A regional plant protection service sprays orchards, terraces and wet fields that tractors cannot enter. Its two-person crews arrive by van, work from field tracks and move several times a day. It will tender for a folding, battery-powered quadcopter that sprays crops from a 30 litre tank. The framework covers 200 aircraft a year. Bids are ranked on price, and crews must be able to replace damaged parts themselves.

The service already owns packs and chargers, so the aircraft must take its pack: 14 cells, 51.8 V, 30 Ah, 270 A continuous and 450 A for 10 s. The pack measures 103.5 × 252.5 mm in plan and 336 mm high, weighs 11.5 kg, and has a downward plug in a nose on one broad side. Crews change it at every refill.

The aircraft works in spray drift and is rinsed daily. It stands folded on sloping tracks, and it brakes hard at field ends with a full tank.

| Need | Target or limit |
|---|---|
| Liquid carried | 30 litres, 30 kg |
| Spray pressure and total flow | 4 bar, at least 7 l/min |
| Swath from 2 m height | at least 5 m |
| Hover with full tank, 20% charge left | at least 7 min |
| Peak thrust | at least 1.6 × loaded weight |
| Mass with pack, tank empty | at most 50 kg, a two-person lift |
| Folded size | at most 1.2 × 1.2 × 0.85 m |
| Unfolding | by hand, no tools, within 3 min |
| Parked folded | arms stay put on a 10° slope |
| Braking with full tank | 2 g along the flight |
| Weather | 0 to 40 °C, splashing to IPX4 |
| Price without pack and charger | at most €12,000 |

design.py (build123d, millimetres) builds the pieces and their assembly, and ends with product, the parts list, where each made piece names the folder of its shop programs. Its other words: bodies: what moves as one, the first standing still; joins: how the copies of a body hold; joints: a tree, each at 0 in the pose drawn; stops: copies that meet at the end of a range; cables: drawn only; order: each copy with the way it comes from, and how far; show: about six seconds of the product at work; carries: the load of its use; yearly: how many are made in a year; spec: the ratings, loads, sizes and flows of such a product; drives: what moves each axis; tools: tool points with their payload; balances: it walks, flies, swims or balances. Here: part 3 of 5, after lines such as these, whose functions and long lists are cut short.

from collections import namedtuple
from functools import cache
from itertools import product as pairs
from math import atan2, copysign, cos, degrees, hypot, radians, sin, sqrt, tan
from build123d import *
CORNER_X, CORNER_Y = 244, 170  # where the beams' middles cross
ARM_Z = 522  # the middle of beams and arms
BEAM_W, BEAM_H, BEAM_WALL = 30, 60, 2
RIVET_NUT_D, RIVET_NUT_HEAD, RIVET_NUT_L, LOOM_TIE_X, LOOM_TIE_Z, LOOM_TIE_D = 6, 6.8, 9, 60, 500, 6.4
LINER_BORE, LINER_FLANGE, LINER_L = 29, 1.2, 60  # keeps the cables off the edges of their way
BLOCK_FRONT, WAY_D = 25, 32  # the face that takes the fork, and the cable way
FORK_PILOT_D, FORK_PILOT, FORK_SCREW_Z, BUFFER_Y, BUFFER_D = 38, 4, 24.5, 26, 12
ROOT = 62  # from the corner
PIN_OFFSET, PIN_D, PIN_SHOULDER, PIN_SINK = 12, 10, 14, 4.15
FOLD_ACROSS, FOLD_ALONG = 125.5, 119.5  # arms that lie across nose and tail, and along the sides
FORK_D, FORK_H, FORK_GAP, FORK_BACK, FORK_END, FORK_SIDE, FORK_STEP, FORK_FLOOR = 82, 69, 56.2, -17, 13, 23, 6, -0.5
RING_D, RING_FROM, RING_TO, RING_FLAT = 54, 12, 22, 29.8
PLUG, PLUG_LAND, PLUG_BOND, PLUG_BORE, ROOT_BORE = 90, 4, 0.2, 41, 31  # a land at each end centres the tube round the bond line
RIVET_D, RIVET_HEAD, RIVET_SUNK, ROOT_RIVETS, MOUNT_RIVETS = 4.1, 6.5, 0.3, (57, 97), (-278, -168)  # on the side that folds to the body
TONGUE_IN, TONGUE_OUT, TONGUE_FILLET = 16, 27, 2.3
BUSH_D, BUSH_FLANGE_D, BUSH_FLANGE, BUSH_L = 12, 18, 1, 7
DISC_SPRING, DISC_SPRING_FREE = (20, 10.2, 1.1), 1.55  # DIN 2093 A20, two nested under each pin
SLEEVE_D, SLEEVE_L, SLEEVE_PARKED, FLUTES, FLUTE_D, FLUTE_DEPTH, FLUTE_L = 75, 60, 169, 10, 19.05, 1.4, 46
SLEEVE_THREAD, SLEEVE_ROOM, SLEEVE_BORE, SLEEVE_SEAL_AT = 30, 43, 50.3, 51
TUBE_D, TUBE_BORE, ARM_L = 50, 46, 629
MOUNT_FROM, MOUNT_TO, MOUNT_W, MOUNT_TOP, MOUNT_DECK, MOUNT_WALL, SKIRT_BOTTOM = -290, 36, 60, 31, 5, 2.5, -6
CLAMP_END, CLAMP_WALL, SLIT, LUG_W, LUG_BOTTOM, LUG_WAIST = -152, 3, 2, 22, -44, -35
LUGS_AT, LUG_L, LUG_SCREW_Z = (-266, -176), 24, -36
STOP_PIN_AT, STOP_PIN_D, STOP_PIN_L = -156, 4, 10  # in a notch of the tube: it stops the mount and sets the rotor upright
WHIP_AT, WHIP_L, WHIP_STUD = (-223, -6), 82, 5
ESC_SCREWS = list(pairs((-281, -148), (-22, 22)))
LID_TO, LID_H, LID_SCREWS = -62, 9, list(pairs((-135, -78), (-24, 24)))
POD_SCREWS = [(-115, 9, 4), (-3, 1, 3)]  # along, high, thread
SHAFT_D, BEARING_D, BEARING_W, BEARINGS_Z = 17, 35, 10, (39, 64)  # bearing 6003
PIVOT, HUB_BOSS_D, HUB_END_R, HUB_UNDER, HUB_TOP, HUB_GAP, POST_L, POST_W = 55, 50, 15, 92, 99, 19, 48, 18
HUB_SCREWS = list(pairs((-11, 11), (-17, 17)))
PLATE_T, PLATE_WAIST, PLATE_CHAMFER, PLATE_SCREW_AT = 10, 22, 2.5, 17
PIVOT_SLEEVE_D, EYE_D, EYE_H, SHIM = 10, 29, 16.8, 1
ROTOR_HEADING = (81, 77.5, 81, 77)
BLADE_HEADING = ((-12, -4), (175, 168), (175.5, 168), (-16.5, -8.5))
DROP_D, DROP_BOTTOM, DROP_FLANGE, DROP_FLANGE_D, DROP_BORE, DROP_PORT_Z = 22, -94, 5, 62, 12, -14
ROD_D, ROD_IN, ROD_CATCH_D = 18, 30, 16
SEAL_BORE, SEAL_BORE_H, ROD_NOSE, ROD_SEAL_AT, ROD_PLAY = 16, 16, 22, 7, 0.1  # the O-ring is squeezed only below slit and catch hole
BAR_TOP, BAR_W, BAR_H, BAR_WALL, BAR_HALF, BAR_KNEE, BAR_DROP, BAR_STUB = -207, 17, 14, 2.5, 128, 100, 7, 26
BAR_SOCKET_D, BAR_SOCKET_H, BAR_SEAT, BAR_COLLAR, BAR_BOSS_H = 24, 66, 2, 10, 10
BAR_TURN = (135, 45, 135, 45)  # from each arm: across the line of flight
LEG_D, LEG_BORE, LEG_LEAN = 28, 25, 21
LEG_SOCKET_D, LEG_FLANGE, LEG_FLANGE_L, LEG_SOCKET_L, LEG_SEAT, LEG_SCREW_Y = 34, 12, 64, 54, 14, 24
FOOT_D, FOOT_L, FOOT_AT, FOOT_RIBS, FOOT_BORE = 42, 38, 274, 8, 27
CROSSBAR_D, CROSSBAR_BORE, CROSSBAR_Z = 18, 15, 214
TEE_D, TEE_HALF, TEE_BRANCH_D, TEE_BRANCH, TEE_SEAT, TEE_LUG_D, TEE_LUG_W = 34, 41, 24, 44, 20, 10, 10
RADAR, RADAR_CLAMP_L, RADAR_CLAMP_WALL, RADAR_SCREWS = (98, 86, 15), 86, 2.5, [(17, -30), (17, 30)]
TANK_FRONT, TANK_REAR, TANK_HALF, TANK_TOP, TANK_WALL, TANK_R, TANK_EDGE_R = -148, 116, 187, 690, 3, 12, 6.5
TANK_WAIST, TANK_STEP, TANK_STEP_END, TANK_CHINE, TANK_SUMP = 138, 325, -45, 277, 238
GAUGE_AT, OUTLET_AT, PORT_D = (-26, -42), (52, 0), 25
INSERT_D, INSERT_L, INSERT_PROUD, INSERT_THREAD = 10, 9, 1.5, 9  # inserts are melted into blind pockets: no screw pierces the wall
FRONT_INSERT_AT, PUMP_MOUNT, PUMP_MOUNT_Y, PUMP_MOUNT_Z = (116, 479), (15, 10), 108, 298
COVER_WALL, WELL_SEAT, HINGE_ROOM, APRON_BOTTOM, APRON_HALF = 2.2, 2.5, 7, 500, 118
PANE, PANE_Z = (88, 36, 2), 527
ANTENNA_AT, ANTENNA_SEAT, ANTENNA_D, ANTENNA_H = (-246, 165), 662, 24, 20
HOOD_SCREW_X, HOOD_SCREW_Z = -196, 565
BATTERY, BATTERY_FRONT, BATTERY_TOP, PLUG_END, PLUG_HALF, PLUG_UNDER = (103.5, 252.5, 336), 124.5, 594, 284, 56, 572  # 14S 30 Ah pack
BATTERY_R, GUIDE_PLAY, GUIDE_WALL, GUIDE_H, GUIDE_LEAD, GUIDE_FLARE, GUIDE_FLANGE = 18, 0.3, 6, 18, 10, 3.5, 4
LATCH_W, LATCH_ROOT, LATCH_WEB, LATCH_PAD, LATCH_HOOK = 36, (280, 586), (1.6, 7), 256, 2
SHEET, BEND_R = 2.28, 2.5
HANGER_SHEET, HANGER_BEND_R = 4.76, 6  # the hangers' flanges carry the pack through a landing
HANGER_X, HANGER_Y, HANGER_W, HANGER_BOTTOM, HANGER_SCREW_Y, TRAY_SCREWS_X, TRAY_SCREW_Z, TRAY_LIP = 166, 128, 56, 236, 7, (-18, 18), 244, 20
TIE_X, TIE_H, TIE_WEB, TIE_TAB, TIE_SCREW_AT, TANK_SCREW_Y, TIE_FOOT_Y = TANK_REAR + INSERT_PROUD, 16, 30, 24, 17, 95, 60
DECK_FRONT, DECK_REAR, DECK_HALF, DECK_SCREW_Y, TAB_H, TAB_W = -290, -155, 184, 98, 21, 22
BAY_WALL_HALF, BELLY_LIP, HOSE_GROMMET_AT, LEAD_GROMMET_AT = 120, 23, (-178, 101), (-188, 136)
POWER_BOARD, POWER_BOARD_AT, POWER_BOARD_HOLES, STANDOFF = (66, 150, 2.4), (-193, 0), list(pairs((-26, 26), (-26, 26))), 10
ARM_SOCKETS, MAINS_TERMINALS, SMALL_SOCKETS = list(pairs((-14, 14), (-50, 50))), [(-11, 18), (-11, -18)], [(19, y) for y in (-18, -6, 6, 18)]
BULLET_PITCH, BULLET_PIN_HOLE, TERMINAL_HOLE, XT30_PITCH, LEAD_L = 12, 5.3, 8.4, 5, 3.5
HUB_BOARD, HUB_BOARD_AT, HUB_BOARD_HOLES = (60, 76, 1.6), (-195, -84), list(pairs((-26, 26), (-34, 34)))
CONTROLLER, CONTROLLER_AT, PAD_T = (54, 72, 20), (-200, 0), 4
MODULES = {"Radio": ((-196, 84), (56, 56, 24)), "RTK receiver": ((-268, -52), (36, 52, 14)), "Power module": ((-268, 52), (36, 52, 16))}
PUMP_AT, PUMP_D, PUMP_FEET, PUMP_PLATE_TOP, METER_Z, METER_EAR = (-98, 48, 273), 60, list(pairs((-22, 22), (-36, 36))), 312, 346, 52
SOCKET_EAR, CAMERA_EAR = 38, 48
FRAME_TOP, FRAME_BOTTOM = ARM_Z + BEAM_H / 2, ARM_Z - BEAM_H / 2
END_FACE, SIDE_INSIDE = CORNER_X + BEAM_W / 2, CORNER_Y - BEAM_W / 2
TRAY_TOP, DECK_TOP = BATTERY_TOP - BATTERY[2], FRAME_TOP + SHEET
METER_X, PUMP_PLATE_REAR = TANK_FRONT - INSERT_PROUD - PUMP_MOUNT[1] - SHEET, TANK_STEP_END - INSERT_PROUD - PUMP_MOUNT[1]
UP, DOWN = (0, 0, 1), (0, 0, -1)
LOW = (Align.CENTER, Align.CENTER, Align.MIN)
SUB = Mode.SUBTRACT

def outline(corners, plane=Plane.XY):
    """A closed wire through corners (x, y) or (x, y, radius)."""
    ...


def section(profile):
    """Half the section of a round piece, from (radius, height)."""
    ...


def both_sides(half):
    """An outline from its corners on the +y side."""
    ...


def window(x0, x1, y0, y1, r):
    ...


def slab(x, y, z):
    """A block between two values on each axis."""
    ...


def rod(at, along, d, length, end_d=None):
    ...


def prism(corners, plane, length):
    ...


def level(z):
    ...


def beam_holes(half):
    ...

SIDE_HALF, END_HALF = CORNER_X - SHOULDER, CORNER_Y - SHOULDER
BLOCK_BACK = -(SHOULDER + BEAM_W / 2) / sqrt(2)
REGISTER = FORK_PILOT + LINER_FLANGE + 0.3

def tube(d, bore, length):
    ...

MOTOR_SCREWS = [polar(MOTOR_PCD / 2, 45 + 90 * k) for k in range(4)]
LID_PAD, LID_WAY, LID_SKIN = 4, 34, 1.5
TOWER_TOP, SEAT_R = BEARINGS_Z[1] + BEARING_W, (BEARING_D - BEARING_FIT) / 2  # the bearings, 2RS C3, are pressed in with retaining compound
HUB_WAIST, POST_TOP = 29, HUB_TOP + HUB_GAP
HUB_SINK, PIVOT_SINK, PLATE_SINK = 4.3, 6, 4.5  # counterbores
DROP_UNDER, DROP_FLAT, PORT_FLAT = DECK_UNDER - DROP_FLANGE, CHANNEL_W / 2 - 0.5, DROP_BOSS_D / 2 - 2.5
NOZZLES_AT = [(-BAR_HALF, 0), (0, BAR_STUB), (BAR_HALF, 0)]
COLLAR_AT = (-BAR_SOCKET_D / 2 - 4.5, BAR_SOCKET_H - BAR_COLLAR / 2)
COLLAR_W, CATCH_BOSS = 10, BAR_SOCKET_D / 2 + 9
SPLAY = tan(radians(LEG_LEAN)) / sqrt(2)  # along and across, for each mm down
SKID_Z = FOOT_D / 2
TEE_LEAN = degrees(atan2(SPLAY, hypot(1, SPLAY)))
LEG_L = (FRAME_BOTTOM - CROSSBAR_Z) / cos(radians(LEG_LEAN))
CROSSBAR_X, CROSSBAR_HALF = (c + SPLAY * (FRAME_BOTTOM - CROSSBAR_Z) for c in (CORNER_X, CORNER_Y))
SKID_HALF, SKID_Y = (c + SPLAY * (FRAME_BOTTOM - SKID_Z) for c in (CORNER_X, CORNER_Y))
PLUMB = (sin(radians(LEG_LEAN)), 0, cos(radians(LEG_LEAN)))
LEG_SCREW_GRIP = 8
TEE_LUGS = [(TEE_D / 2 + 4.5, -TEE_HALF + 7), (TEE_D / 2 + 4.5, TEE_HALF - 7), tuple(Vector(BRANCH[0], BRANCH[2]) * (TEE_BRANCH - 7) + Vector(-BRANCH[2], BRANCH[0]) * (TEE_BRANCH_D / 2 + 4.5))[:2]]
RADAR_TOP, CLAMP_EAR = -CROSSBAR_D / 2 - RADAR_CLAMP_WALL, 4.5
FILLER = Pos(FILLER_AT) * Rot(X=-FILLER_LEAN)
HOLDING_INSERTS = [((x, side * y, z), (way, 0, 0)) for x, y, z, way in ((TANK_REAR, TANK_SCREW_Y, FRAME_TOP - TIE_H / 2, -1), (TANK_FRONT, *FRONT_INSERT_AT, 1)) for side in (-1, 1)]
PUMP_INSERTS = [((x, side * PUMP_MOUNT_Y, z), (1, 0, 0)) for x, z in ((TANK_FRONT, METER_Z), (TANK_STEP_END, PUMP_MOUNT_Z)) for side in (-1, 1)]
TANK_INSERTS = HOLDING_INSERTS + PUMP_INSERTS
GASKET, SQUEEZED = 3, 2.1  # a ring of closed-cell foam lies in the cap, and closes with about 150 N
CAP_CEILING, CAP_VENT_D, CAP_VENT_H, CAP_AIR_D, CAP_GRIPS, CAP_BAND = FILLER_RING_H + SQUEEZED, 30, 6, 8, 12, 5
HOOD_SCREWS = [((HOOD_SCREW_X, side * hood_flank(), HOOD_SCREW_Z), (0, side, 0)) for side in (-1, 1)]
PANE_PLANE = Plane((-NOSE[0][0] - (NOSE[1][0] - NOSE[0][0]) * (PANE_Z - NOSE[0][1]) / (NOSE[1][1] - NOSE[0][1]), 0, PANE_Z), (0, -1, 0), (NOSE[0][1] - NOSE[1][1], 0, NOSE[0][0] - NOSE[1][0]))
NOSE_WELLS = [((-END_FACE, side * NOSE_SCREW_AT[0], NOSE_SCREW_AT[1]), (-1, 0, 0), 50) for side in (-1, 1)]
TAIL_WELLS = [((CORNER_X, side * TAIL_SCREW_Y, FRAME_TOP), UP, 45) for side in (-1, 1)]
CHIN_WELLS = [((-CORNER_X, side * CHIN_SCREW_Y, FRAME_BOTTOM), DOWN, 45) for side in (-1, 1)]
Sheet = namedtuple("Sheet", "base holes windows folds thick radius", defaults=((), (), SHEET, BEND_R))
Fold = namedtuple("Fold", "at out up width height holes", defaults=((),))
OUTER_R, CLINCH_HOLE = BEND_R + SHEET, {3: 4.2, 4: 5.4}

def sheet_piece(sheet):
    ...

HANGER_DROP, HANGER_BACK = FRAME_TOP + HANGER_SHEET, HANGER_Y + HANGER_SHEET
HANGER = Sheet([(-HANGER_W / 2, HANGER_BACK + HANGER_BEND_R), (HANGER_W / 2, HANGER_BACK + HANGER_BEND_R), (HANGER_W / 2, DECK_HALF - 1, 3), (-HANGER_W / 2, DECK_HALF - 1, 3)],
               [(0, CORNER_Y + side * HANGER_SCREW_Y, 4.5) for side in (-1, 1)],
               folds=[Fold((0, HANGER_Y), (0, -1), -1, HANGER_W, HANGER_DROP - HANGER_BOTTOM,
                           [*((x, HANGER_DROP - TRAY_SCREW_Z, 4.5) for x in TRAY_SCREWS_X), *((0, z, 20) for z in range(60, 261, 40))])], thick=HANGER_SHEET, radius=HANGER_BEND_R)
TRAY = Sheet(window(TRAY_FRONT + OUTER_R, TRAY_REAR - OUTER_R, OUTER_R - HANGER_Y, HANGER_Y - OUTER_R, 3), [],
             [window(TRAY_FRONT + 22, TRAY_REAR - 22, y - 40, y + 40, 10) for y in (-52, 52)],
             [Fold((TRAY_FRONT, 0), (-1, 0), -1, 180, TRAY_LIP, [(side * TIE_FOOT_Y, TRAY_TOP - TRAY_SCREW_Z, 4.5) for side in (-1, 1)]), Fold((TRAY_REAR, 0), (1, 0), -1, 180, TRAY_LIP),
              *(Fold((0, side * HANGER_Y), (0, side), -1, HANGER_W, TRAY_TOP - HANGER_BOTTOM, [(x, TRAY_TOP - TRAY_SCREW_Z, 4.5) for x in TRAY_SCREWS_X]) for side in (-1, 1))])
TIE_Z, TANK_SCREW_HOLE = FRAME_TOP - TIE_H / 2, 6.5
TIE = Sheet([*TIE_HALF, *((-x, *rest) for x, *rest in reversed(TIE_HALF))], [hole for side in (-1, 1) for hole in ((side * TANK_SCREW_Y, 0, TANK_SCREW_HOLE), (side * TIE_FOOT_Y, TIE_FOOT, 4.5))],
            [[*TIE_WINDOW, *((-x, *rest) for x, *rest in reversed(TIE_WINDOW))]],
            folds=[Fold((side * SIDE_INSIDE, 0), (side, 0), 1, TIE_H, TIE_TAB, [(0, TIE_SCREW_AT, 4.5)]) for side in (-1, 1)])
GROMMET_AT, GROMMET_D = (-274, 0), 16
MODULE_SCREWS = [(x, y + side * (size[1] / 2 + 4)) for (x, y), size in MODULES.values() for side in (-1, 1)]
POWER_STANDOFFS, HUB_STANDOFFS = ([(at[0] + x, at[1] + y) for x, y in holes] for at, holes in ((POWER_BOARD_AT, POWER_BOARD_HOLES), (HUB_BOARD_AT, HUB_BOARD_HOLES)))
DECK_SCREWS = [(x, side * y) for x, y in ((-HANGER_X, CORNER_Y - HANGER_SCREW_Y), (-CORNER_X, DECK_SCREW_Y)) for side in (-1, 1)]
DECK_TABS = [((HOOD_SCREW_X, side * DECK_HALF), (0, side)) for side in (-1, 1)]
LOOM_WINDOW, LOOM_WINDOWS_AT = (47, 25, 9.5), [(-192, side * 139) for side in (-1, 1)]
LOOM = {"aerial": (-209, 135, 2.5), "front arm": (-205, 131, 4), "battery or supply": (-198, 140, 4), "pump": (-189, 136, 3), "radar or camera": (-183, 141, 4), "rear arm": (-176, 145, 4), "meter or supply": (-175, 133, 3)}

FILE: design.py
DECK = Sheet(both_sides([(DECK_REAR - OUTER_R, DECK_HALF - OUTER_R, 3), (-262, DECK_HALF - OUTER_R, 5), (DECK_FRONT, 150, 5)]),
             [*((x, y, 4.5) for x, y in DECK_SCREWS), *((x, y, CLINCH_HOLE[3]) for x, y in MODULE_SCREWS + POWER_STANDOFFS + HUB_STANDOFFS), (*GROMMET_AT, GROMMET_D)],
             [window(x - LOOM_WINDOW[0] / 2, x + LOOM_WINDOW[0] / 2, y - LOOM_WINDOW[1] / 2, y + LOOM_WINDOW[1] / 2, LOOM_WINDOW[2]) for x, y in LOOM_WINDOWS_AT],
             [*(Fold(at, out, 1, TAB_W, TAB_H, [(0, HOOD_SCREW_Z - FRAME_TOP, CLINCH_HOLE[4])]) for at, out in DECK_TABS),
              Fold((DECK_REAR, 0), (1, 0), -1, 2 * BAY_WALL_HALF, DECK_TOP - FRAME_BOTTOM - 0.5)])  # a wall between the power board and the tank; the mains pass clear of its ends
BELLY_SCREWS = [(-HANGER_X, side * CORNER_Y + y * HANGER_SCREW_Y) for side, y in pairs((-1, 1), (-1, 1))]
BELLY_REAR, BELLY_GROMMETS = TANK_FRONT - INSERT_PROUD, [(x, side * y) for x, y in (HOSE_GROMMET_AT, LEAD_GROMMET_AT) for side in (-1, 1)]
# The belly plate shuts the bay, and its lip takes the tank's push and pull along the aircraft.
BELLY = Sheet(both_sides([(BELLY_REAR - OUTER_R, DECK_HALF, 3), (-202, DECK_HALF, 3), (-202, 160, 6), (-224, 138, 3)]),
              [*((x, y, 4.5) for x, y in BELLY_SCREWS), *((x, y, GROMMET_D) for x, y in BELLY_GROMMETS)],
              folds=[Fold((BELLY_REAR, 0), (1, 0), -1, 2 * TANK_WAIST, BELLY_LIP, [(side * FRONT_INSERT_AT[0], FRAME_BOTTOM - FRONT_INSERT_AT[1], TANK_SCREW_HOLE) for side in (-1, 1)])])
PUMP_SCREWS = [(PUMP_AT[0] + x, side * PUMP_AT[1] + y) for side in (-1, 1) for x, y in PUMP_FEET]
PUMP_PLATE_UNDER = PUMP_PLATE_TOP - SHEET
PUMP_TAB_W = 24
PUMP_PLATE = Sheet(window(METER_X + OUTER_R, PUMP_PLATE_REAR - OUTER_R, -PUMP_MOUNT_Y - PUMP_TAB_W / 2, PUMP_MOUNT_Y + PUMP_TAB_W / 2, 0), [(x, y, CLINCH_HOLE[4]) for x, y in PUMP_SCREWS],
                   [window(-134, -74, y - 22, y + 22, 10) for y in (-PUMP_AT[1], PUMP_AT[1])],
                   [Fold((METER_X, 0), (-1, 0), 1, 2 * PUMP_MOUNT_Y + PUMP_TAB_W, METER_Z + 10 - PUMP_PLATE_UNDER,
                         [(side * y, METER_Z - PUMP_PLATE_UNDER, d) for side in (-1, 1) for y, d in ((METER_EAR, CLINCH_HOLE[4]), (PUMP_MOUNT_Y, TANK_SCREW_HOLE))]),
                    *(Fold((PUMP_PLATE_REAR, side * PUMP_MOUNT_Y), (1, 0), -1, PUMP_TAB_W, PUMP_PLATE_TOP - PUMP_MOUNT_Z + 10, [(0, PUMP_PLATE_TOP - PUMP_MOUNT_Z, TANK_SCREW_HOLE)]) for side in (-1, 1))])


@cache
def make_battery_hanger():
    return sheet_piece(HANGER)


@cache
def make_battery_tray():
    return sheet_piece(TRAY)


@cache
def make_cross_tie():
    return sheet_piece(TIE)


@cache
def make_deck():
    return sheet_piece(DECK)


@cache
def make_belly_plate():
    return sheet_piece(BELLY)


@cache
def make_pump_plate():
    return sheet_piece(PUMP_PLATE)


# ================================================================ battery guides
# A guide on the frame and a shoe on the tray take the two corners at each end of the pack. x = 0 is the pack's middle; each has the holes of either side.
BATTERY_X = BATTERY_FRONT + BATTERY[0] / 2
HANGER_OFF = BATTERY_X - HANGER_X


def round_battery(gap, z):
    x, y = BATTERY[0] / 2 + gap, BATTERY[1] / 2 + gap
    return outline(window(-x, x, -y, y, BATTERY_R + gap), level(z))


def guide_jaws():
    mouth = [round_battery(GUIDE_PLAY, 0), round_battery(GUIDE_PLAY, GUIDE_H - GUIDE_LEAD), round_battery(GUIDE_PLAY + GUIDE_FLARE, GUIDE_H)]
    with BuildPart() as jaws:
        extrude(Face(round_battery(GUIDE_PLAY + GUIDE_WALL, 0)), GUIDE_H, dir=UP)
        add(Solid.make_loft(mouth, True), mode=SUB)
        split(bisect_by=Plane.XZ.offset(BATTERY_R + 2 - BATTERY[1] / 2), keep=Keep.BOTTOM)
    return jaws.part


@cache
def make_battery_guide():
    half, back = HANGER_OFF + 7, BATTERY[1] / 2 + GUIDE_PLAY + GUIDE_WALL
    with BuildPart() as part:
        add(guide_jaws())
        add(prism([(-half, back - 1), (half, back - 1), (half, DECK_HALF - 1, 4), (-half, DECK_HALF - 1, 4)], Plane.XY, GUIDE_FLANGE))
        add([prism([(back - 1, 0), (back + 24, 0), (back + 24, GUIDE_FLANGE), (back - 1, GUIDE_H - 2)], Plane.YZ.offset(x), 3) for x in (-half, half - 3)])
        add([rod((side * HANGER_OFF, y, 0), UP, d, GUIDE_FLANGE) for side, (x, y, d) in pairs((-1, 1), HANGER.holes)], mode=SUB)
    return part.part


@cache
def make_battery_shoe():
    half, back, screw_z = HANGER_OFF + HANGER_W / 2 + 0.5, HANGER_BACK, TRAY_SCREW_Z - TRAY_TOP
    with BuildPart() as part:
        add(guide_jaws())
        add(slab((-half - 5, half + 5), (BATTERY[1] / 2 + 2, back + GUIDE_FLANGE), (0, GUIDE_H - GUIDE_LEAD)))
        add(prism(window(-half - 5, half + 5, screw_z - 7, GUIDE_H - 2, 3), Plane.XZ.offset(-back), -GUIDE_FLANGE))
        add(slab((-half, half), (0, back), (0, GUIDE_H)), mode=SUB)  # the hanger passes here
        add([rod((side * HANGER_OFF + x, back, screw_z), (0, 1, 0), 4.5, GUIDE_FLANGE) for side, x in pairs((-1, 1), TRAY_SCREWS_X)], mode=SUB)
    return part.part


# ================================================================ boards and bought units
def board(size, holes, pins=()):
    with BuildPart() as part:
        with BuildSketch():
            RectangleRounded(*size[:2], 3)
            with Locations(holes):
                Circle(1.6, mode=SUB)
            for d, places in pins:
                with Locations(places):
                    Circle(d / 2, mode=SUB)
        extrude(amount=size[2])
    return part.part


@cache
def make_power_board():
    pins = [(TERMINAL_HOLE, MAINS_TERMINALS), (BULLET_PIN_HOLE, [(x + side * BULLET_PITCH / 2, y) for x, y in ARM_SOCKETS for side in (-1, 1)]),
            (2.7, [(x, y + side * XT30_PITCH / 2) for x, y in SMALL_SOCKETS for side in (-1, 1)])]
    return board(POWER_BOARD, POWER_BOARD_HOLES, pins)


@cache
def make_hub_board():
    return board(HUB_BOARD, HUB_BOARD_HOLES)


def case(length, width, height, r=3):
    with BuildPart() as part:
        with BuildSketch():
            RectangleRounded(length, width, r)
        extrude(amount=height)
        chamfer(part.faces().sort_by(Axis.Z)[-1].edges(), min(1, r / 2))
    return part.part


@cache
def make_arm_socket():
    """Two shrouded 7 mm bullets, one of each gender, with the arm's plugs in them; its mouth is toward +y. A plug passes the cable liner singly."""
    with BuildPart() as part:
        add(prism(window(-11.5, 11.5, 0, 11, 3), Plane.XZ.offset(-18), 23))
        for x in (-BULLET_PITCH / 2, BULLET_PITCH / 2):
            add([rod((x, 18, 5.5), (0, 1, 0), 10, 22), rod((x, 0, 0), DOWN, BULLET_PIN_HOLE - 0.3, LEAD_L)])
    return part.part


TERMINAL_W, TERMINAL_H, TERMINAL_LEAD_Z = 14, 24.5, 17


@cache
def make_mains_terminal():
    """A soldered M8 stud block, with the lead's ring lug and nut on it."""
    with BuildPart() as part:
        Box(TERMINAL_W, TERMINAL_W, TERMINAL_LEAD_Z - 1, align=LOW)
        add([rod((0, 0, TERMINAL_LEAD_Z - 1), UP, TERMINAL_W, 2), rod((0, 0, 0), DOWN, TERMINAL_HOLE - 0.3, LEAD_L)])
        with BuildSketch(level(TERMINAL_LEAD_Z + 1)):
            RegularPolygon(6.5, 6, major_radius=False, rotation=15)
        extrude(amount=TERMINAL_H - TERMINAL_LEAD_Z - 1)
    return part.part


@cache
def make_terminal_boot():
    """Stretched over a terminal; the lead leaves toward +y."""
    with BuildPart() as part:
        add([case(TERMINAL_W + 4, TERMINAL_W + 4, TERMINAL_H + 2), rod((0, 0, TERMINAL_LEAD_Z), (0, 1, 0), 13, 15)])
        add([Box(TERMINAL_W - 0.8, TERMINAL_W - 0.8, TERMINAL_H, align=LOW, mode=Mode.PRIVATE), rod((0, 0, TERMINAL_LEAD_Z), (0, 1, 0), 10, 15)], mode=SUB)
    return part.part


@cache
def make_small_socket():
    """XT30, with its plug in it."""
    with BuildPart() as part:
        add(case(5.4, 10.4, 20, 1))
        add([rod((0, side * XT30_PITCH / 2, 0), DOWN, 2.4, LEAD_L) for side in (-1, 1)])
    return part.part


@cache
def make_flight_controller():
    with BuildPart() as part:
        add(case(*CONTROLLER))
        add([slab((x - 4, x + 4), (y - 6, y + 6), (CONTROLLER[2] - 4, CONTROLLER[2])) for x, y in pairs((-20, 20), (-24, -8, 8, 24))], mode=SUB)
    return part.part


@cache
def make_controller_pad():
    return case(CONTROLLER[0] - 4, CONTROLLER[1] - 4, PAD_T)


@cache
def make_module(length, width, height):
    """A finned case with an ear at each end."""
    with BuildPart() as part:
        add([case(length, width, height), case(12, width + 16, 2, 4).fuse(slab((-5, 5), (-width / 2 - 7, width / 2 + 7), (0, 2)))])
        add([slab((-length, length), (y - 1.2, y + 1.2), (height - 3, height)) for y in range(-20, 21, 5)], mode=SUB)
        add([rod((0, side * (width / 2 + 4), 0), UP, 3.4, 2) for side in (-1, 1)], mode=SUB)
    return part.part


@cache
def make_camera():
    """Camera, obstacle radar and two lamps in one case; it looks along +z."""
    with BuildPart() as part:
        add([case(76, 28, 26), slab((-CAMERA_EAR - 6, CAMERA_EAR + 6), (-7, 7), (0, 3))])
        add([rod((-12, 0, 26), UP, 16, 4), slab((2, 26), (-10, 10), (26, 27)), *(rod((x, 0, 26), UP, 7, 2) for x in (-31, 31))])
        add([rod((side * CAMERA_EAR, 0, 0), UP, 4.5, 3) for side in (-1, 1)], mode=SUB)
    return part.part


@cache
def make_rtk_antenna():
    with BuildPart() as part:
        revolve(section([(0, -12), (5, -12), (5, 0), (ANTENNA_D / 2, 0), (ANTENNA_D / 2, ANTENNA_H, 1), (0, ANTENNA_H)]), Axis.Z)
    return part.part


BATTERY_REAR, LATCH_Z, PLUG_BLADE, PLUG_BLADE_L, DATA_PLUG = BATTERY_FRONT + BATTERY[0], PLUG_UNDER - 7, ((262, 274), (10, 28)), 15, 5
SOCKET_TOP, SOCKET_LEAD_IN, CONTACT_FLOAT = PLUG_UNDER - 2, 2, 1
LATCH_TOP, LATCH_OUT = LATCH_ROOT[1] + LATCH_WEB[1] + 3, PLUG_END + 3.5


def battery_latch():
    """A rocker on a thin web: a thumb presses its pad 2.5 down with 18 N while the fingers lift the handle, and its hook swings 2.6 out from under the socket's ledge."""
    (x, z), (thick, high), inner, hook = LATCH_ROOT, LATCH_WEB, PLUG_END + 0.5, PLUG_END - LATCH_HOOK
    side = [(x - thick / 2, z), (x - thick / 2, z + high), (LATCH_PAD, z + high), (LATCH_PAD, LATCH_TOP + 1.5), (LATCH_PAD + 3, LATCH_TOP + 1.5), (LATCH_PAD + 5, LATCH_TOP), (LATCH_OUT, LATCH_TOP, 3),
            (LATCH_OUT, LATCH_Z - 9), (inner + 0.5, LATCH_Z - 9), (hook, LATCH_Z - 1.5), (hook, LATCH_Z - 0.5), (PLUG_END, LATCH_Z - 0.5), (PLUG_END, SOCKET_TOP), (inner, SOCKET_TOP + 1),
            (inner, z + high), (x + thick / 2, z + high), (x + thick / 2, z)]
    return prism(side, Plane.XZ.offset(-LATCH_W / 2), LATCH_W)


def plug_blade(side, grown=0):
    (x0, x1), (y0, y1) = PLUG_BLADE
    return window(x0 - grown, x1 + grown, *sorted((side * (y0 - grown), side * (y1 + grown))), 0)

@cache
def make_battery():
    half, top, tip = BATTERY[1] / 2, BATTERY_TOP, PLUG_UNDER - PLUG_BLADE_L
    with BuildPart() as part:
        add(slab((BATTERY_FRONT, BATTERY_REAR), (-half, half), (TRAY_TOP, top)))
        fillet(part.edges().filter_by(Axis.Z), BATTERY_R)
        chamfer(part.edges().filter_by(Plane.XY), 3)
        add(prism(both_sides([(BATTERY_REAR - 10, PLUG_HALF), (PLUG_END, PLUG_HALF, 8)]), level(PLUG_UNDER), top - 1 - PLUG_UNDER))  # its nose carries the plug
        add([Solid.make_loft([outline(plug_blade(side, grown), level(z)) for grown, z in ((-1, tip), (0, tip + 2), (0, PLUG_UNDER))], True) for side in (-1, 1)])
        add(rod((sum(PLUG_BLADE[0]) / 2, 0, PLUG_UNDER), DOWN, DATA_PLUG, 9))  # CAN pins
        add(slab((LATCH_PAD - 6, PLUG_END), (-LATCH_W / 2 - 2, LATCH_W / 2 + 2), (LATCH_ROOT[1], top)), mode=SUB)
        add(battery_latch())
        add(slab((PLUG_END - 22, PLUG_END), (-LATCH_W / 2 - 14, -LATCH_W / 2 - 11), (top - 1, top + 3)))  # a rib guards the pad
        add([prism(window(x - 12, x + 12, y - 15, y + 15, 5), level(top), 2) for x, y in pairs((BATTERY_FRONT + 16, BATTERY_REAR - 16), (-half + 27, half - 27))])  # corner pads
        add([prism(window(x - 14, x + 14, -55, 55, 6), level(top - 26), 26) for x in (BATTERY_FRONT + 27, BATTERY_REAR - 27)], mode=SUB)  # the handle lies between two recesses
        add(slab((BATTERY_FRONT + 27, BATTERY_REAR - 27), (-49, 49), (top - 26, top - 10)), mode=SUB)
    return part.part


def contact_room(side, free=0):
    (x0, x1), (y0, y1) = PLUG_BLADE
    return slab((x0 - 2 - free, x1 + 2 + free), (side * (y0 - 3 - free), side * (PLUG_HALF - 4)), (FRAME_TOP + 1.5, SOCKET_TOP - 3))


@cache
def make_battery_socket():
    """Its funnels catch the blades 3 mm off their place, and its contacts float with them."""
    funnel_rows = ((CONTACT_FLOAT, SOCKET_TOP - 3), (CONTACT_FLOAT + SOCKET_LEAD_IN, SOCKET_TOP))
    with BuildPart() as part:
        add(prism(both_sides([(CORNER_X - 12, PLUG_HALF - 4, 3), (PLUG_END, PLUG_HALF - 4, 3)]), level(FRAME_TOP), SOCKET_TOP - FRAME_TOP))
        add(slab((PLUG_END - LATCH_HOOK - 1, PLUG_END), (-LATCH_W / 2 - 2, LATCH_W / 2 + 2), (FRAME_TOP, LATCH_Z)), mode=SUB)
        add(rod((sum(PLUG_BLADE[0]) / 2, 0, SOCKET_TOP), DOWN, DATA_PLUG + 2 * CONTACT_FLOAT + 1, 9, DATA_PLUG + 2 * CONTACT_FLOAT), mode=SUB)
        for side in (-1, 1):
            add([contact_room(side, CONTACT_FLOAT), Solid.make_loft([outline(plug_blade(side, grown), level(z)) for grown, z in funnel_rows], True)], mode=SUB)
            add([rod((CORNER_X, side * SOCKET_EAR, FRAME_TOP), UP, 4.5, 5), rod((CORNER_X, side * SOCKET_EAR, FRAME_TOP + 5), UP, 9, 20)], mode=SUB)
    return part.part


@cache
def make_socket_contact():
    (x0, x1), (y0, y1) = PLUG_BLADE
    with BuildPart() as part:
        add(Pos(-(x0 + x1) / 2, 0, 0) * (contact_room(1) - slab((x0, x1), (y0 - 1, y1 + 1), (PLUG_UNDER - PLUG_BLADE_L - 2, PLUG_UNDER))))
    return part.part


PUMP_FOOT, PUMP_PORT_Z = 5.5, -52
PUMP_INLET, PUMP_OUTLET = (46, 0, PUMP_PORT_Z), (2, 0, PUMP_PORT_Z + 8)


@cache
def make_pump_case():
    """A brushless motor, the eccentric's housing and a diaphragm head with its check valves, along +x."""
    top = PUMP_PLATE_UNDER - PUMP_AT[2]
    with BuildPart() as part:
        add([rod((-78, 0, 0), (1, 0, 0), PUMP_D, 92), prism(window(-30, 30, -30, 30, 12), Plane.YZ.offset(12), 30)])
        chamfer(part.faces().sort_by(Axis.X)[0].edges(), 4)
        add([rod((42, y, z), (1, 0, 0), 7, 3) for y, z in pairs((-21, 21), (-21, 21))])
        add([prism(window(x - 7, x + 7, -43, 43, 6.5), level(top - PUMP_FOOT), PUMP_FOOT) for x in (-22, 22)])
        add(slab((-29, 29), (-16, 16), (24, top - 1)))
        add([rod((34, 0, -28), DOWN, 15, 30), rod((18, 0, -28), DOWN, 11, 20), rod(PUMP_INLET, (-1, 0, 0), 17, 20), rod(PUMP_OUTLET, (1, 0, 0), 13, 22)])
        add([rod((x, y, top), DOWN, 4.5, PUMP_FOOT) for x, y in PUMP_FEET], mode=SUB)
        add([rod((-78, 0, 0), (1, 0, 0), 8.06, 104), rod((-62, 0, 0), (1, 0, 0), 31, 50), rod((2, 0, 0), (1, 0, 0), 26, 14)], mode=SUB)
    return part.part


@cache
def make_pump_rotor():
    with BuildPart() as part:
        add([rod((-77, 0, 0), (1, 0, 0), 8, 102.9), rod((-61, 0, 0), (1, 0, 0), 30, 48), rod((4, 0, 1.5), (1, 0, 0), 20, 10)])
    return part.part


METER_INLETS, METER_OUTLETS = [(-12, y, -34) for y in (-9, 9)], [(-16, y, 34) for y in (33, -33, -11, 11)]


@cache
def make_flowmeter():
    """Two channels, each with a relief valve, that divide into four outlets."""
    with BuildPart() as part:
        add([prism(window(-44, 44, -22, 22, 6), Plane.YZ.offset(-32), 32), slab((-3, 0), (-METER_EAR - 7, METER_EAR + 7), (-8, 8))])
        add([*(rod(at, UP, 14, 14) for at in METER_INLETS), *(rod(at, DOWN, 14, 14) for at in METER_OUTLETS)])
        add([rod((0, side * METER_EAR, 0), (-1, 0, 0), 4.5, 3) for side in (-1, 1)], mode=SUB)
    return part.part


# ================================================================ standard parts
HEADS = {"ISO4762": {3: (5.5, 3), 4: (7, 4), 5: (8.5, 5), 6: (10, 6)}, "ISO7380": {3: (5.7, 1.65), 4: (7.6, 2.2), 5: (9.5, 2.75), 6: (10.5, 3.3), 10: (17.5, 5.5)}}
NUTS = {"ISO10511": {3: (5.5, 4), 4: (7, 5)}, "ISO4035": {10: (16, 5)}}
CLINCH_NUTS = {3: (6.3, 1.5), 4: (7.9, 2)}
PIN_HEAD_D, PIN_HEAD, PIN_THREAD, CATCH_SCREW_L, MOUNT_STUD, MOUNT_THREAD = 16, 4, 8, 12, 8, 7
PIN_TOP = TONGUE_OUT - PIN_SINK + PIN_SHOULDER


@cache
def make_screw(kind, d, length):
    across, high = HEADS[kind][d]
    crown = [(across / 2, high * 0.9), (across * 0.45, high)] if kind == "ISO4762" else [(across / 2, high * 0.15), (across * 0.38, high * 0.7), (across * 0.21, high)]
    with BuildPart() as part:
        revolve(section([(0, -length), (d * 0.4, -length), (d / 2, d * 0.1 - length), (d / 2, 0), (across / 2, 0), *crown, (0, high)]), Axis.Z)
        with BuildSketch(level(high)):
            RegularPolygon(d * (0.4 if kind == "ISO4762" else 0.3), 6, major_radius=False)
        extrude(amount=-high * 0.55, mode=SUB)
    return part.part


@cache
def make_nut(kind, d):
    across, high = NUTS[kind][d]
    with BuildPart() as part:
        with BuildSketch():
            RegularPolygon(across / 2, 6, major_radius=False)
            Circle(d / 2, mode=SUB)
        extrude(amount=high)
    return part.part


@cache
def make_clinch_nut(d):
    (across, high), shank = CLINCH_NUTS[d], CLINCH_HOLE[d]
    with BuildPart() as part:
        revolve(section([(d / 2, -0.9), (shank / 2, -0.9), (shank / 2, 0), (across / 2, 0), (across / 2, high), (d / 2, high)]), Axis.Z)
    return part.part


@cache
def make_ring(d, bore, length):
    return tube(d, bore, length)


@cache
def make_o_ring(bore, cord):
    with BuildPart() as part:
        Torus((bore + cord) / 2, cord / 2)
    return part.part


@cache
def make_hinge_pin():
    """A low-head shoulder screw; z = 0 is under its head."""
    with BuildPart() as part:
        revolve(section([(0, -PIN_SHOULDER - PIN_THREAD), (4, -PIN_SHOULDER - PIN_THREAD), (4, -PIN_SHOULDER), (PIN_D / 2 - 0.015, -PIN_SHOULDER), (PIN_D / 2 - 0.015, 0),
                         (PIN_HEAD_D / 2, 0), (PIN_HEAD_D / 2, PIN_HEAD - 0.5), (PIN_HEAD_D / 2 - 0.5, PIN_HEAD), (0, PIN_HEAD)]), Axis.Z)
        with BuildSketch(level(PIN_HEAD)):
            RegularPolygon(2.5, 6, major_radius=False)
        extrude(amount=-3, mode=SUB)
    return part.part


@cache
def make_hinge_bush():
    """z = 0 is the flange's face on the fork."""
    with BuildPart() as part:
        revolve(section([(PIN_D / 2 + 0.02, -BUSH_FLANGE), (BUSH_FLANGE_D / 2, -BUSH_FLANGE), (BUSH_FLANGE_D / 2, 0), (BUSH_D / 2 + 0.025, 0),
                         (BUSH_D / 2 + 0.025, BUSH_L - BUSH_FLANGE), (PIN_D / 2 + 0.02, BUSH_L - BUSH_FLANGE)]), Axis.Z)
    return part.part


@cache
def make_grommet():
    r = GROMMET_D / 2
    with BuildPart() as part:
        revolve(section([(5, -1.5), (r + 1.5, -1.5), (r + 1.5, 0), (r, 0), (r, SHEET), (r + 2.5, SHEET), (r + 2.5, SHEET + 2), (5, SHEET + 2)]), Axis.Z)
    return part.part


@cache
def make_loom_grommet():
    """It shuts a window of the deck, and grips each lead in a slit hole."""
    (length, width, r), (x0, y0) = LOOM_WINDOW, LOOM_WINDOWS_AT[1]
    with BuildPart() as part:
        for z, high, lip in ((-1, 1, 1.5), (0, SHEET, 0), (SHEET, 1, 1.5)):
            with BuildSketch(level(z)):
                RectangleRounded(length + 2 * lip, width + 2 * lip, r + lip)
            extrude(amount=high)
        add([rod((x - x0, y - y0, -1), UP, d, SHEET + 2) for x, y, d in LOOM.values()], mode=SUB)
    return part.part


@cache
def make_loom_tie():
    """A push-mount tie, drawn shut round mains and hose; its stem points to -z, and y is up."""
    with BuildPart() as part:
        add(prism(window(-19.5, 6.5, 0, 15.4, 4), Plane.YZ.offset(-2.4), 4.8))
        add(prism(window(-18.5, 5.5, 1.6, 14.4, 3), Plane.YZ.offset(-2.4), 4.8), mode=SUB)
        revolve(section([(0, 1.5), (5, 1.5), (5, 0), (LOOM_TIE_D / 2, 0), (LOOM_TIE_D / 2, -BEAM_WALL - 0.2), (LOOM_TIE_D / 2 + 0.4, -BEAM_WALL - 0.6), (2, -7), (0, -7)]), Axis.Z)
    return part.part


RADAR_LEAD_AT = LEG_D / 2 + 2.2


@cache
def make_leg_tie():
    """Round a leg and the radar's lead."""
    def band(out):
        r, lean = LEG_D / 2 + out, (LEG_D / 2 - 2.2) / RADAR_LEAD_AT
        wide = (r / lean + r) * lean / sqrt(1 - lean ** 2)
        return prism([(r / lean, 0, 2.2 + out), (-r, wide, r), (-r, -wide, r)], Plane.XY, 3.6)

    with BuildPart() as part:
        add(band(1))
        add(band(0), mode=SUB)
    return part.part


@cache
def make_rivet_nut():
    """z = 0 is its flush head; setting has raised a bulb behind the wall."""
    r = RIVET_NUT_D / 2
    bulb = [(r, -BEAM_WALL), (r + 0.9, -BEAM_WALL), (r + 0.9, -BEAM_WALL - 1), (r, -BEAM_WALL - 1)]
    with BuildPart() as part:
        revolve(section([(2.2, 0), (RIVET_NUT_HEAD / 2, 0), (r, r - RIVET_NUT_HEAD / 2), *bulb, (r, -RIVET_NUT_L), (2, -RIVET_NUT_L), (2, -3), (2.2, -3)]), Axis.Z)
    return part.part


@cache
def make_disc_spring():
    """As fitted."""
    d, bore, thick = DISC_SPRING
    high = PIN_TOP - FORK_H / 2 - thick
    with BuildPart() as part:
        revolve(section([(bore / 2, high - thick), (d / 2 - 0.5, 0), (d / 2, 0), (d / 2, thick), (bore / 2 + 0.5, high), (bore / 2, high)]), Axis.Z)
    return part.part


@cache
def make_catch_screw():
    with BuildPart() as part:
        revolve(section([(0, 0), (1.5, 0), (1.5, 0.4 - CATCH_SCREW_L), (1.1, -CATCH_SCREW_L), (0, -CATCH_SCREW_L)]), Axis.Z)
        with BuildSketch():
            RegularPolygon(0.75, 6, major_radius=False)
        extrude(amount=-2, mode=SUB)
    return part.part


BUFFER_H, BUFFER_STUD = 9, 12


@cache
def make_fold_buffer():
    with BuildPart() as part:
        revolve(section([(0, -BUFFER_STUD), (3, -BUFFER_STUD), (3, 0), (BUFFER_D / 2, 0), (BUFFER_D / 2, BUFFER_H, BUFFER_D / 2), (0, BUFFER_H)]), Axis.Z)
    return part.part


@cache
def make_pump_mount():
    """A rubber bobbin; z = 0 is under its body, where the stud starts."""
    d, high = PUMP_MOUNT
    with BuildPart() as part:
        revolve(section([(0, -MOUNT_STUD), (2.5, -MOUNT_STUD), (2.5, 0), (d / 2, 0), (d / 2, high), (2.5, high), (2.5, high - MOUNT_THREAD), (0, high - MOUNT_THREAD)]), Axis.Z)
    return part.part


ROOT_GRIP, MOUNT_GRIP = (TUBE_D - PLUG_BORE) / 2 - RIVET_SUNK, (MOUNT_W - TUBE_BORE) / 2


@cache
def make_blind_rivet(grip):
    """As set; z = 0 is its flush head."""
    r, under = RIVET_D / 2, -grip - 0.2
    with BuildPart() as part:
        revolve(section([(1, 0), (RIVET_HEAD / 2, 0), (r, r - RIVET_HEAD / 2), (r, under + 0.1), (r + 0.9, under), (r + 0.9, under - 1.5), (r, under - 3), (0, under - 3), (0, -1), (1, -1)]), Axis.Z)
    return part.part


@cache
def make_stop_pin():
    with BuildPart() as part:
        Cylinder(STOP_PIN_D / 2, STOP_PIN_L, align=LOW)
        chamfer(part.edges().filter_by(GeomType.CIRCLE), 0.4)
    return part.part


# ================================================================ where each copy stands
def facing(at, z_dir, x_dir=None):
    return Plane(origin=at, x_dir=x_dir, z_dir=z_dir).location


def screwed(at, along):
    """The place of a screw whose head bears at that point."""
    return facing(at, -Vector(along))


def each(frames, *places):
    return [frame * place for frame in frames for place in places or [Location()]]


def across(frame, x, y, z):
    return (frame * Pos(x, y, z)).position


SIDES, HALF_TURN, FLIP = (-1, 1), [Location(), Rot(Z=180)], Rot(X=180)
QUARTERS = ((-1, 1), (-1, -1), (1, -1), (1, 1))  # arms 1 to 4: front right, front left, rear left, rear right
CORNERS = [Pos(x * CORNER_X, y * CORNER_Y, ARM_Z) * Rot(Z=degrees(atan2(y, x))) for x, y in QUARTERS]
FOLDS = (FOLD_ACROSS, FOLD_ALONG) * 2
ROOTS = each(CORNERS, Pos(ROOT, 0, 0))
ARMS = [root * Pos(0, PIN_OFFSET, 0) * Rot(Z=fold) * Pos(0, -PIN_OFFSET, 0) for root, fold in zip(ROOTS, FOLDS)]
ALONG_ARM = facing((0, 0, 0), (1, 0, 0), (0, 1, 0))
PODS = each(ARMS, Pos(ARM_L, 0, 0))
ROTORS = [Pos(pod.position) * Rot(Z=heading) for pod, heading in zip(PODS, ROTOR_HEADING)]
BLADES = [Pos(across(rotor, x, 0, HUB_TOP + HUB_GAP / 2)) * Rot(Z=heading) for rotor, headings in zip(ROTORS, BLADE_HEADING) for x, heading in zip((PIVOT, -PIVOT), headings)]
BARS = [pod * Pos(0, 0, BAR_TOP) * Rot(Z=turn) for pod, turn in zip(PODS, BAR_TURN)]
NOZZLES = each(BARS, *(Pos(x, y, -BAR_H - BAR_BOSS_H) for x, y in NOZZLES_AT))
SIDE_BEAMS, END_BEAMS = each(HALF_TURN, Pos(0, CORNER_Y, ARM_Z)), each(HALF_TURN, Pos(-CORNER_X, 0, ARM_Z) * Rot(Z=90))
LEGS = each(CORNERS, Pos(0, 0, -BEAM_H / 2) * Rot(Y=180 - LEG_LEAN))
TEES = [facing(across(leg, 0, 0, LEG_L), down, down.cross(Vector(0, -y, 0)).cross(down)) for leg, (x, y) in zip(LEGS, QUARTERS) for down in [leg.z_axis.direction]]
SKIDS = each(HALF_TURN, facing((0, SKID_Y, SKID_Z), (0, -1, -SPLAY), (1, 0, 0)))
RADAR_AT = Pos(-CROSSBAR_X, 0, CROSSBAR_Z)
HANGERS = [Pos(HANGER_X, 0, FRAME_TOP) * turn for turn in HALF_TURN]
POWER_AT = Pos(*POWER_BOARD_AT, DECK_TOP - STANDOFF) * FLIP  # its parts hang down
POWER_SIDE = POWER_AT * Pos(0, 0, POWER_BOARD[2])
TERMINALS = [POWER_SIDE * Pos(at) * turn for at, turn in zip(MAINS_TERMINALS, HALF_TURN)]
HUB_AT = Pos(*HUB_BOARD_AT, FRAME_TOP + STANDOFF)
CAMERAS = each(HALF_TURN, facing((-END_FACE, 0, PANE_Z), (-1, 0, 0), (0, -1, 0)))
PUMPS = [Pos(PUMP_AT[0], side * PUMP_AT[1], PUMP_AT[2]) for side in SIDES]
PUMP_MOUNTS = [screwed(Vector(at) - Vector(way) * INSERT_PROUD, way) for at, way in PUMP_INSERTS]
METER_AT = Pos(METER_X, 0, METER_Z)
ANTENNAS = [Pos(ANTENNA_AT[0], side * ANTENNA_AT[1], ANTENNA_SEAT) for side in SIDES]
RIVET_NUTS = [*(((x, y, FRAME_TOP), UP) for x, y in DECK_SCREWS), *(((-x, y, FRAME_TOP), UP) for x, y in BELLY_SCREWS), *(((x, y, FRAME_BOTTOM), DOWN) for x, y in BELLY_SCREWS),
              *(((TIE_X + TIE_SCREW_AT, side * SIDE_INSIDE, TIE_Z), (0, -side, 0)) for side in SIDES), *(((CORNER_X, side * SOCKET_EAR, FRAME_TOP), UP) for side in SIDES),
              *(((end * END_FACE, side * CAMERA_EAR, PANE_Z), (end, 0, 0)) for end, side in pairs(SIDES, SIDES)), *(well[:2] for well in NOSE_WELLS + CHIN_WELLS + TAIL_WELLS)]
HINGE_ENDS = [Pos(0, PIN_OFFSET, 0) * turn for turn in (Location(), FLIP)]


def buffer_at(fold):
    """The buffer is screwed out until the folded tube rests on it."""
    reach = TUBE_D / 2 + BUFFER_D / 2 - PIN_OFFSET
    centre = ROOT - (reach - (BUFFER_Y - PIN_OFFSET) * cos(radians(fold))) / sin(radians(fold))
    return facing((centre + BUFFER_D / 2 - BUFFER_H, BUFFER_Y, 0), (1, 0, 0))


PLACES = {
    "Corner block": CORNERS, "Side beam": SIDE_BEAMS, "End beam": END_BEAMS,
    "Beam screw": [*each(END_BEAMS, *(screwed(h.at, h.along) for h in beam_holes(END_HALF))), *each(SIDE_BEAMS, *(screwed(h.at, h.along) for h in beam_holes(SIDE_HALF)))],
    "Rivet nut": [facing(*nut) for nut in RIVET_NUTS], "Loom tie": [facing((x * LOOM_TIE_X, side * SIDE_INSIDE, LOOM_TIE_Z), (0, -side, 0), (side, 0, 0)) for side, x in pairs((1, -1), SIDES)],
    "Arm grommet": each(CORNERS, facing((BLOCK_FRONT - REGISTER + LINER_FLANGE, 0, 0), (-1, 0, 0))),
    "Hinge fork": each(ROOTS, ALONG_ARM), "Fork screw": each(CORNERS, *(screwed((BLOCK_BACK, 0, z * FORK_SCREW_Z), (1, 0, 0)) for z in SIDES)),
    "Hinge bush": each(ROOTS, *(end * Pos(0, 0, FORK_GAP / 2) for end in HINGE_ENDS)), "Fold buffer": [corner * buffer_at(fold) for corner, fold in zip(CORNERS, FOLDS)],
    "Hinge pin": each(ARMS, *(end * Pos(0, 0, PIN_TOP) for end in HINGE_ENDS)), "Disc spring": each(ROOTS, *(end * Pos(0, 0, FORK_H / 2 + k * DISC_SPRING[2]) for end in HINGE_ENDS for k in (0, 1))),
    "Arm root": ARMS, "Arm tube": each(ARMS, ALONG_ARM * Pos(0, 0, RING_TO)), "Root rivet": each(ARMS, *(facing((x, TUBE_D / 2 - RIVET_SUNK, 0), (0, 1, 0)) for x in ROOT_RIVETS)),
    "Lock sleeve": each(ARMS, ALONG_ARM * Pos(0, 0, SLEEVE_PARKED)), "Sleeve ring": each(ARMS, ALONG_ARM * Pos(0, 0, SLEEVE_PARKED + SLEEVE_SEAL_AT)),
    "Motor mount": PODS, "Clamp screw": each(PODS, *(screwed((x, LUG_W / 2, LUG_SCREW_Z), (0, -1, 0)) for x in LUGS_AT)),
    "Stop pin": each(PODS, Pos(STOP_PIN_AT, 0, MOUNT_TOP - STOP_PIN_L)), "Mount rivet": each(PODS, *(facing((x, MOUNT_W / 2, 0), (0, 1, 0)) for x in MOUNT_RIVETS)),
    "Speed controller": PODS, "Controller screw": each(PODS, *(Pos(x, y, MOUNT_TOP + 5) for x, y in ESC_SCREWS)),
    "Lead cover": each(PODS, Pos(0, 0, MOUNT_TOP)), "Lead cover screw": each(PODS, *(Pos(x, y, MOUNT_TOP + LID_PAD) for x, y in LID_SCREWS)),
    "Left pod": PODS, "Right pod": PODS,
    **{name: each(PODS, *(screwed((x, side * (MOUNT_W / 2 + WELL_SEAT), z), (0, -side, 0)) for side in SIDES)) for name, (x, z, d) in zip(("Pod neck screw", "Pod waist screw"), POD_SCREWS)},
    "Whip antenna": each(PODS[:2], Pos(*WHIP_AT, LUG_WAIST)),
    "Motor base": PODS, "Stator": PODS, "Motor screw": each(PODS, *(screwed((x, y, DROP_UNDER), UP) for x, y in MOTOR_SCREWS)),
    "Bearing outer ring": each(PODS, *(Pos(0, 0, z) for z in BEARINGS_Z)), "Bearing inner ring": each(ROTORS, *(Pos(0, 0, z) for z in BEARINGS_Z)),
    "Rotor cap": ROTORS, "Magnet ring": ROTORS, "Motor shaft": ROTORS,
    "Wave spring": each(ROTORS, Pos(0, 0, TOWER_TOP)),
    "Shaft washer": each(ROTORS, Pos(0, 0, BEARINGS_Z[0]) * FLIP), "Shaft screw": each(ROTORS, screwed((0, 0, BEARINGS_Z[0] - 2), UP)),
    "Blade hub": ROTORS, "Hub screw": each(ROTORS, *(Pos(x, y, HUB_TOP - HUB_SINK) for x, y in HUB_SCREWS)),
    "Pivot sleeve": each(BLADES, Pos(0, 0, -HUB_GAP / 2)), "Lower shim": each(BLADES, Pos(0, 0, -HUB_GAP / 2)), "Upper shim": each(BLADES, Pos(0, 0, HUB_GAP / 2 - SHIM)),
    "Left turning blade": BLADES[0:2] + BLADES[4:6], "Right turning blade": BLADES[2:4] + BLADES[6:8], "Blade eye": BLADES,
    "Clamp plate": each(ROTORS, Pos(0, 0, POST_TOP)), "Plate screw": each(ROTORS, *(Pos(x * PLATE_SCREW_AT, 0, POST_TOP + PLATE_T - PLATE_SINK) for x in SIDES)),
    "Pivot screw": each(ROTORS, *(Pos(x * PIVOT, 0, POST_TOP + PLATE_T - PIVOT_SINK) for x in SIDES)),
    "Drop socket": PODS, "Hose fitting": each(PODS, facing((-PORT_FLAT, 0, DROP_PORT_Z), (-1, 0, 0))),
    "Drop rod": each(BARS, Pos(0, 0, BAR_SEAT)), "Rod seal": each(BARS, Pos(0, 0, BAR_SEAT + ROD_SEAL_AT)),
    "Spray bar": BARS, "Bar floor": each(BARS, Pos(0, 0, -BAR_H)), "Nozzle body": NOZZLES, "Nozzle cap": NOZZLES, "Nozzle nut": NOZZLES,
    "Collar screw": each(BARS, screwed((COLLAR_W / 2 + 0.05, *COLLAR_AT), (-1, 0, 0))), "Collar nut": each(BARS, facing((-COLLAR_W / 2 - 0.05, *COLLAR_AT), (-1, 0, 0), UP)),
    "Catch screw": each(BARS, screwed((0, ROD_CATCH_D / 2 + CATCH_SCREW_L, COLLAR_AT[1]), (0, -1, 0))),
    "Leg splice": TEES, "Leg tie": [LEGS[1] * Pos(0, 0, z) for z in (100, 210)],
    "Leg socket": LEGS, "Leg screw": each(LEGS, *(screwed(Vector(0, side * LEG_SCREW_Y, 0) + Vector(PLUMB) * LEG_SCREW_GRIP, -Vector(PLUMB)) for side in SIDES)),
    "Leg": each(LEGS, Pos(0, 0, LEG_SEAT)), "Leg tee": TEES, "Skid": SKIDS, "Foot": each(SKIDS, *(facing((side * FOOT_AT, 0, 0), (1, 0, 0), (0, 1, 0)) * Rot(Z=-TEE_LEAN) for side in SIDES)),
    "Tee screw": each(TEES, *(screwed((x, TEE_LUG_W / 2, z), (0, -1, 0)) for x, z in TEE_LUGS)), "Tee nut": each(TEES, *(facing((x, -TEE_LUG_W / 2, z), (0, -1, 0), UP) for x, z in TEE_LUGS)),
    "Crossbar": [facing((side * CROSSBAR_X, TEE_SEAT - CROSSBAR_HALF, CROSSBAR_Z), (0, 1, 0)) for side in SIDES],
    "Radar clamp": [RADAR_AT], "Radar": [RADAR_AT], "Radar screw": [RADAR_AT * Pos(x, y, CLAMP_EAR) for x, y in RADAR_SCREWS],
    "Cross tie": [facing((TIE_X, 0, TIE_Z), (1, 0, 0), (0, 1, 0))], "Battery hanger": HANGERS, "Battery tray": [Pos(HANGER_X, 0, TRAY_TOP - SHEET)],
    "Tie screw": [screwed((TIE_X + TIE_SCREW_AT, side * (SIDE_INSIDE - SHEET), TIE_Z), (0, side, 0)) for side in SIDES],
    "Battery guide": [Pos(BATTERY_X, 0, HANGER_DROP) * turn for turn in HALF_TURN], "Battery shoe": [Pos(BATTERY_X, 0, TRAY_TOP) * turn for turn in HALF_TURN],
    "Hanger screw": each(HANGERS, *(Pos(x, y, HANGER_SHEET + GUIDE_FLANGE) for x, y, d in HANGER.holes)),
    "Tray screw": each(HANGERS, *(screwed((x, HANGER_BACK + GUIDE_FLANGE, TRAY_SCREW_Z - FRAME_TOP), (0, -1, 0)) for x in TRAY_SCREWS_X)),
    "Tie foot screw": [screwed((TIE_X, side * TIE_FOOT_Y, TRAY_SCREW_Z), (1, 0, 0)) for side in SIDES],
    "Tray nut": [*each(HANGERS, *(facing((x, HANGER_Y - SHEET, TRAY_SCREW_Z - FRAME_TOP), (0, -1, 0), (1, 0, 0)) for x in TRAY_SCREWS_X)),
                 *(facing((TIE_X + 2 * SHEET, side * TIE_FOOT_Y, TRAY_SCREW_Z), (1, 0, 0), (0, 1, 0)) for side in SIDES)],
    "Battery socket": [Location()], "Socket contact": [Pos(sum(PLUG_BLADE[0]) / 2, 0, 0) * turn for turn in HALF_TURN],
    "Socket screw": [Pos(CORNER_X, side * SOCKET_EAR, FRAME_TOP + 5) for side in SIDES], "Battery": [Location()],
    "Deck": [Pos(0, 0, FRAME_TOP)], "Grommet": [Pos(*GROMMET_AT, FRAME_TOP), *(Pos(*at, FRAME_BOTTOM) * FLIP for at in BELLY_GROMMETS)],
    "Loom grommet": [Pos(*LOOM_WINDOWS_AT[0], DECK_TOP) * FLIP, Pos(*LOOM_WINDOWS_AT[1], FRAME_TOP)], "Deck screw": [Pos(x, y, DECK_TOP) for x, y in DECK_SCREWS],
    "Hood nut": [facing(Vector(*at, HOOD_SCREW_Z) - Vector(out) * SHEET, -Vector(out)) for at, out in DECK_TABS], "Module nut": [Pos(x, y, FRAME_TOP) * FLIP for x, y in MODULE_SCREWS],
    "Standoff": [*(Pos(x, y, DECK_TOP) * FLIP for x, y in POWER_STANDOFFS), *(Pos(x, y, FRAME_TOP) for x, y in HUB_STANDOFFS)],
    "Power board": [POWER_AT], "Hub board": [HUB_AT],
    "Board screw": [*(POWER_SIDE * Pos(x, y) for x, y in POWER_BOARD_HOLES), *(HUB_AT * Pos(x, y, HUB_BOARD[2]) for x, y in HUB_BOARD_HOLES)],
    "Arm socket": [POWER_SIDE * Pos(x, y) * Rot(Z=0 if y > 0 else 180) for x, y in ARM_SOCKETS],
    "Mains terminal": TERMINALS, "Terminal boot": TERMINALS, "Small socket": [POWER_SIDE * Pos(at) for at in SMALL_SOCKETS],
    "Controller pad": [Pos(*CONTROLLER_AT, DECK_TOP)], "Flight controller": [Pos(*CONTROLLER_AT, DECK_TOP + PAD_T)],
    **{name: [Pos(*at, DECK_TOP)] for name, (at, size) in MODULES.items()}, "Module screw": [Pos(x, y, DECK_TOP + 2) for x, y in MODULE_SCREWS],
    "Belly plate": [Pos(0, 0, FRAME_BOTTOM - SHEET)], "Belly screw": [Pos(x, y, FRAME_BOTTOM - SHEET) * FLIP for x, y in BELLY_SCREWS],
    "Camera": CAMERAS, "Camera screw": each(CAMERAS, *(Pos(side * CAMERA_EAR, 0, 3) for side in SIDES)),
    "Nose panel": [Location()], "Pane": [PANE_PLANE.location], "Chin cover": [Location()], "Tail cover": [Location()], "Hood": [Location()],
    "Cover screw": [facing(Vector(at) + Vector(way) * WELL_SEAT, way) for at, way, depth in NOSE_WELLS + CHIN_WELLS + TAIL_WELLS],
    "Hood screw": [facing(Vector(at) + Vector(out) * 0.1, out) for at, out in HOOD_SCREWS],
    "RTK antenna": ANTENNAS, "Antenna nut": each(ANTENNAS, Pos(0, 0, -COVER_WALL * 1.3) * FLIP),
    "Tank": [Location()], "Tank insert": [facing(at, way) for at, way in TANK_INSERTS],

    "Tank screw": [screwed(Vector(at) - Vector(way) * (INSERT_PROUD + SHEET), way) for at, way in HOLDING_INSERTS],
    "Filler ring": [FILLER], "Filler cap": [FILLER], "Breather": [FILLER], "Cap seal": [FILLER * Pos(0, 0, CAP_CEILING - GASKET)],
    "Level gauge": [Pos(*GAUGE_AT, TANK_TOP)], "Tank outlet": [Pos(*OUTLET_AT, TANK_SUMP)],
    "Pump plate": [Pos(0, 0, PUMP_PLATE_UNDER)], "Pump mount": PUMP_MOUNTS, "Pump plate screw": each(PUMP_MOUNTS, Pos(0, 0, PUMP_MOUNT[1] + SHEET)),
    "Pump nut": [*(Pos(x, y, PUMP_PLATE_TOP) for x, y in PUMP_SCREWS), *(facing((METER_X + SHEET, side * METER_EAR, METER_Z), (1, 0, 0)) for side in SIDES)],
    "Pump case": PUMPS, "Pump rotor": PUMPS, "Pump screw": [Pos(x, y, PUMP_PLATE_UNDER - PUMP_FOOT) * FLIP for x, y in PUMP_SCREWS],
    "Flowmeter": [METER_AT], "Flowmeter screw": [METER_AT * facing((-3, side * METER_EAR, 0), (-1, 0, 0)) for side in SIDES],
}
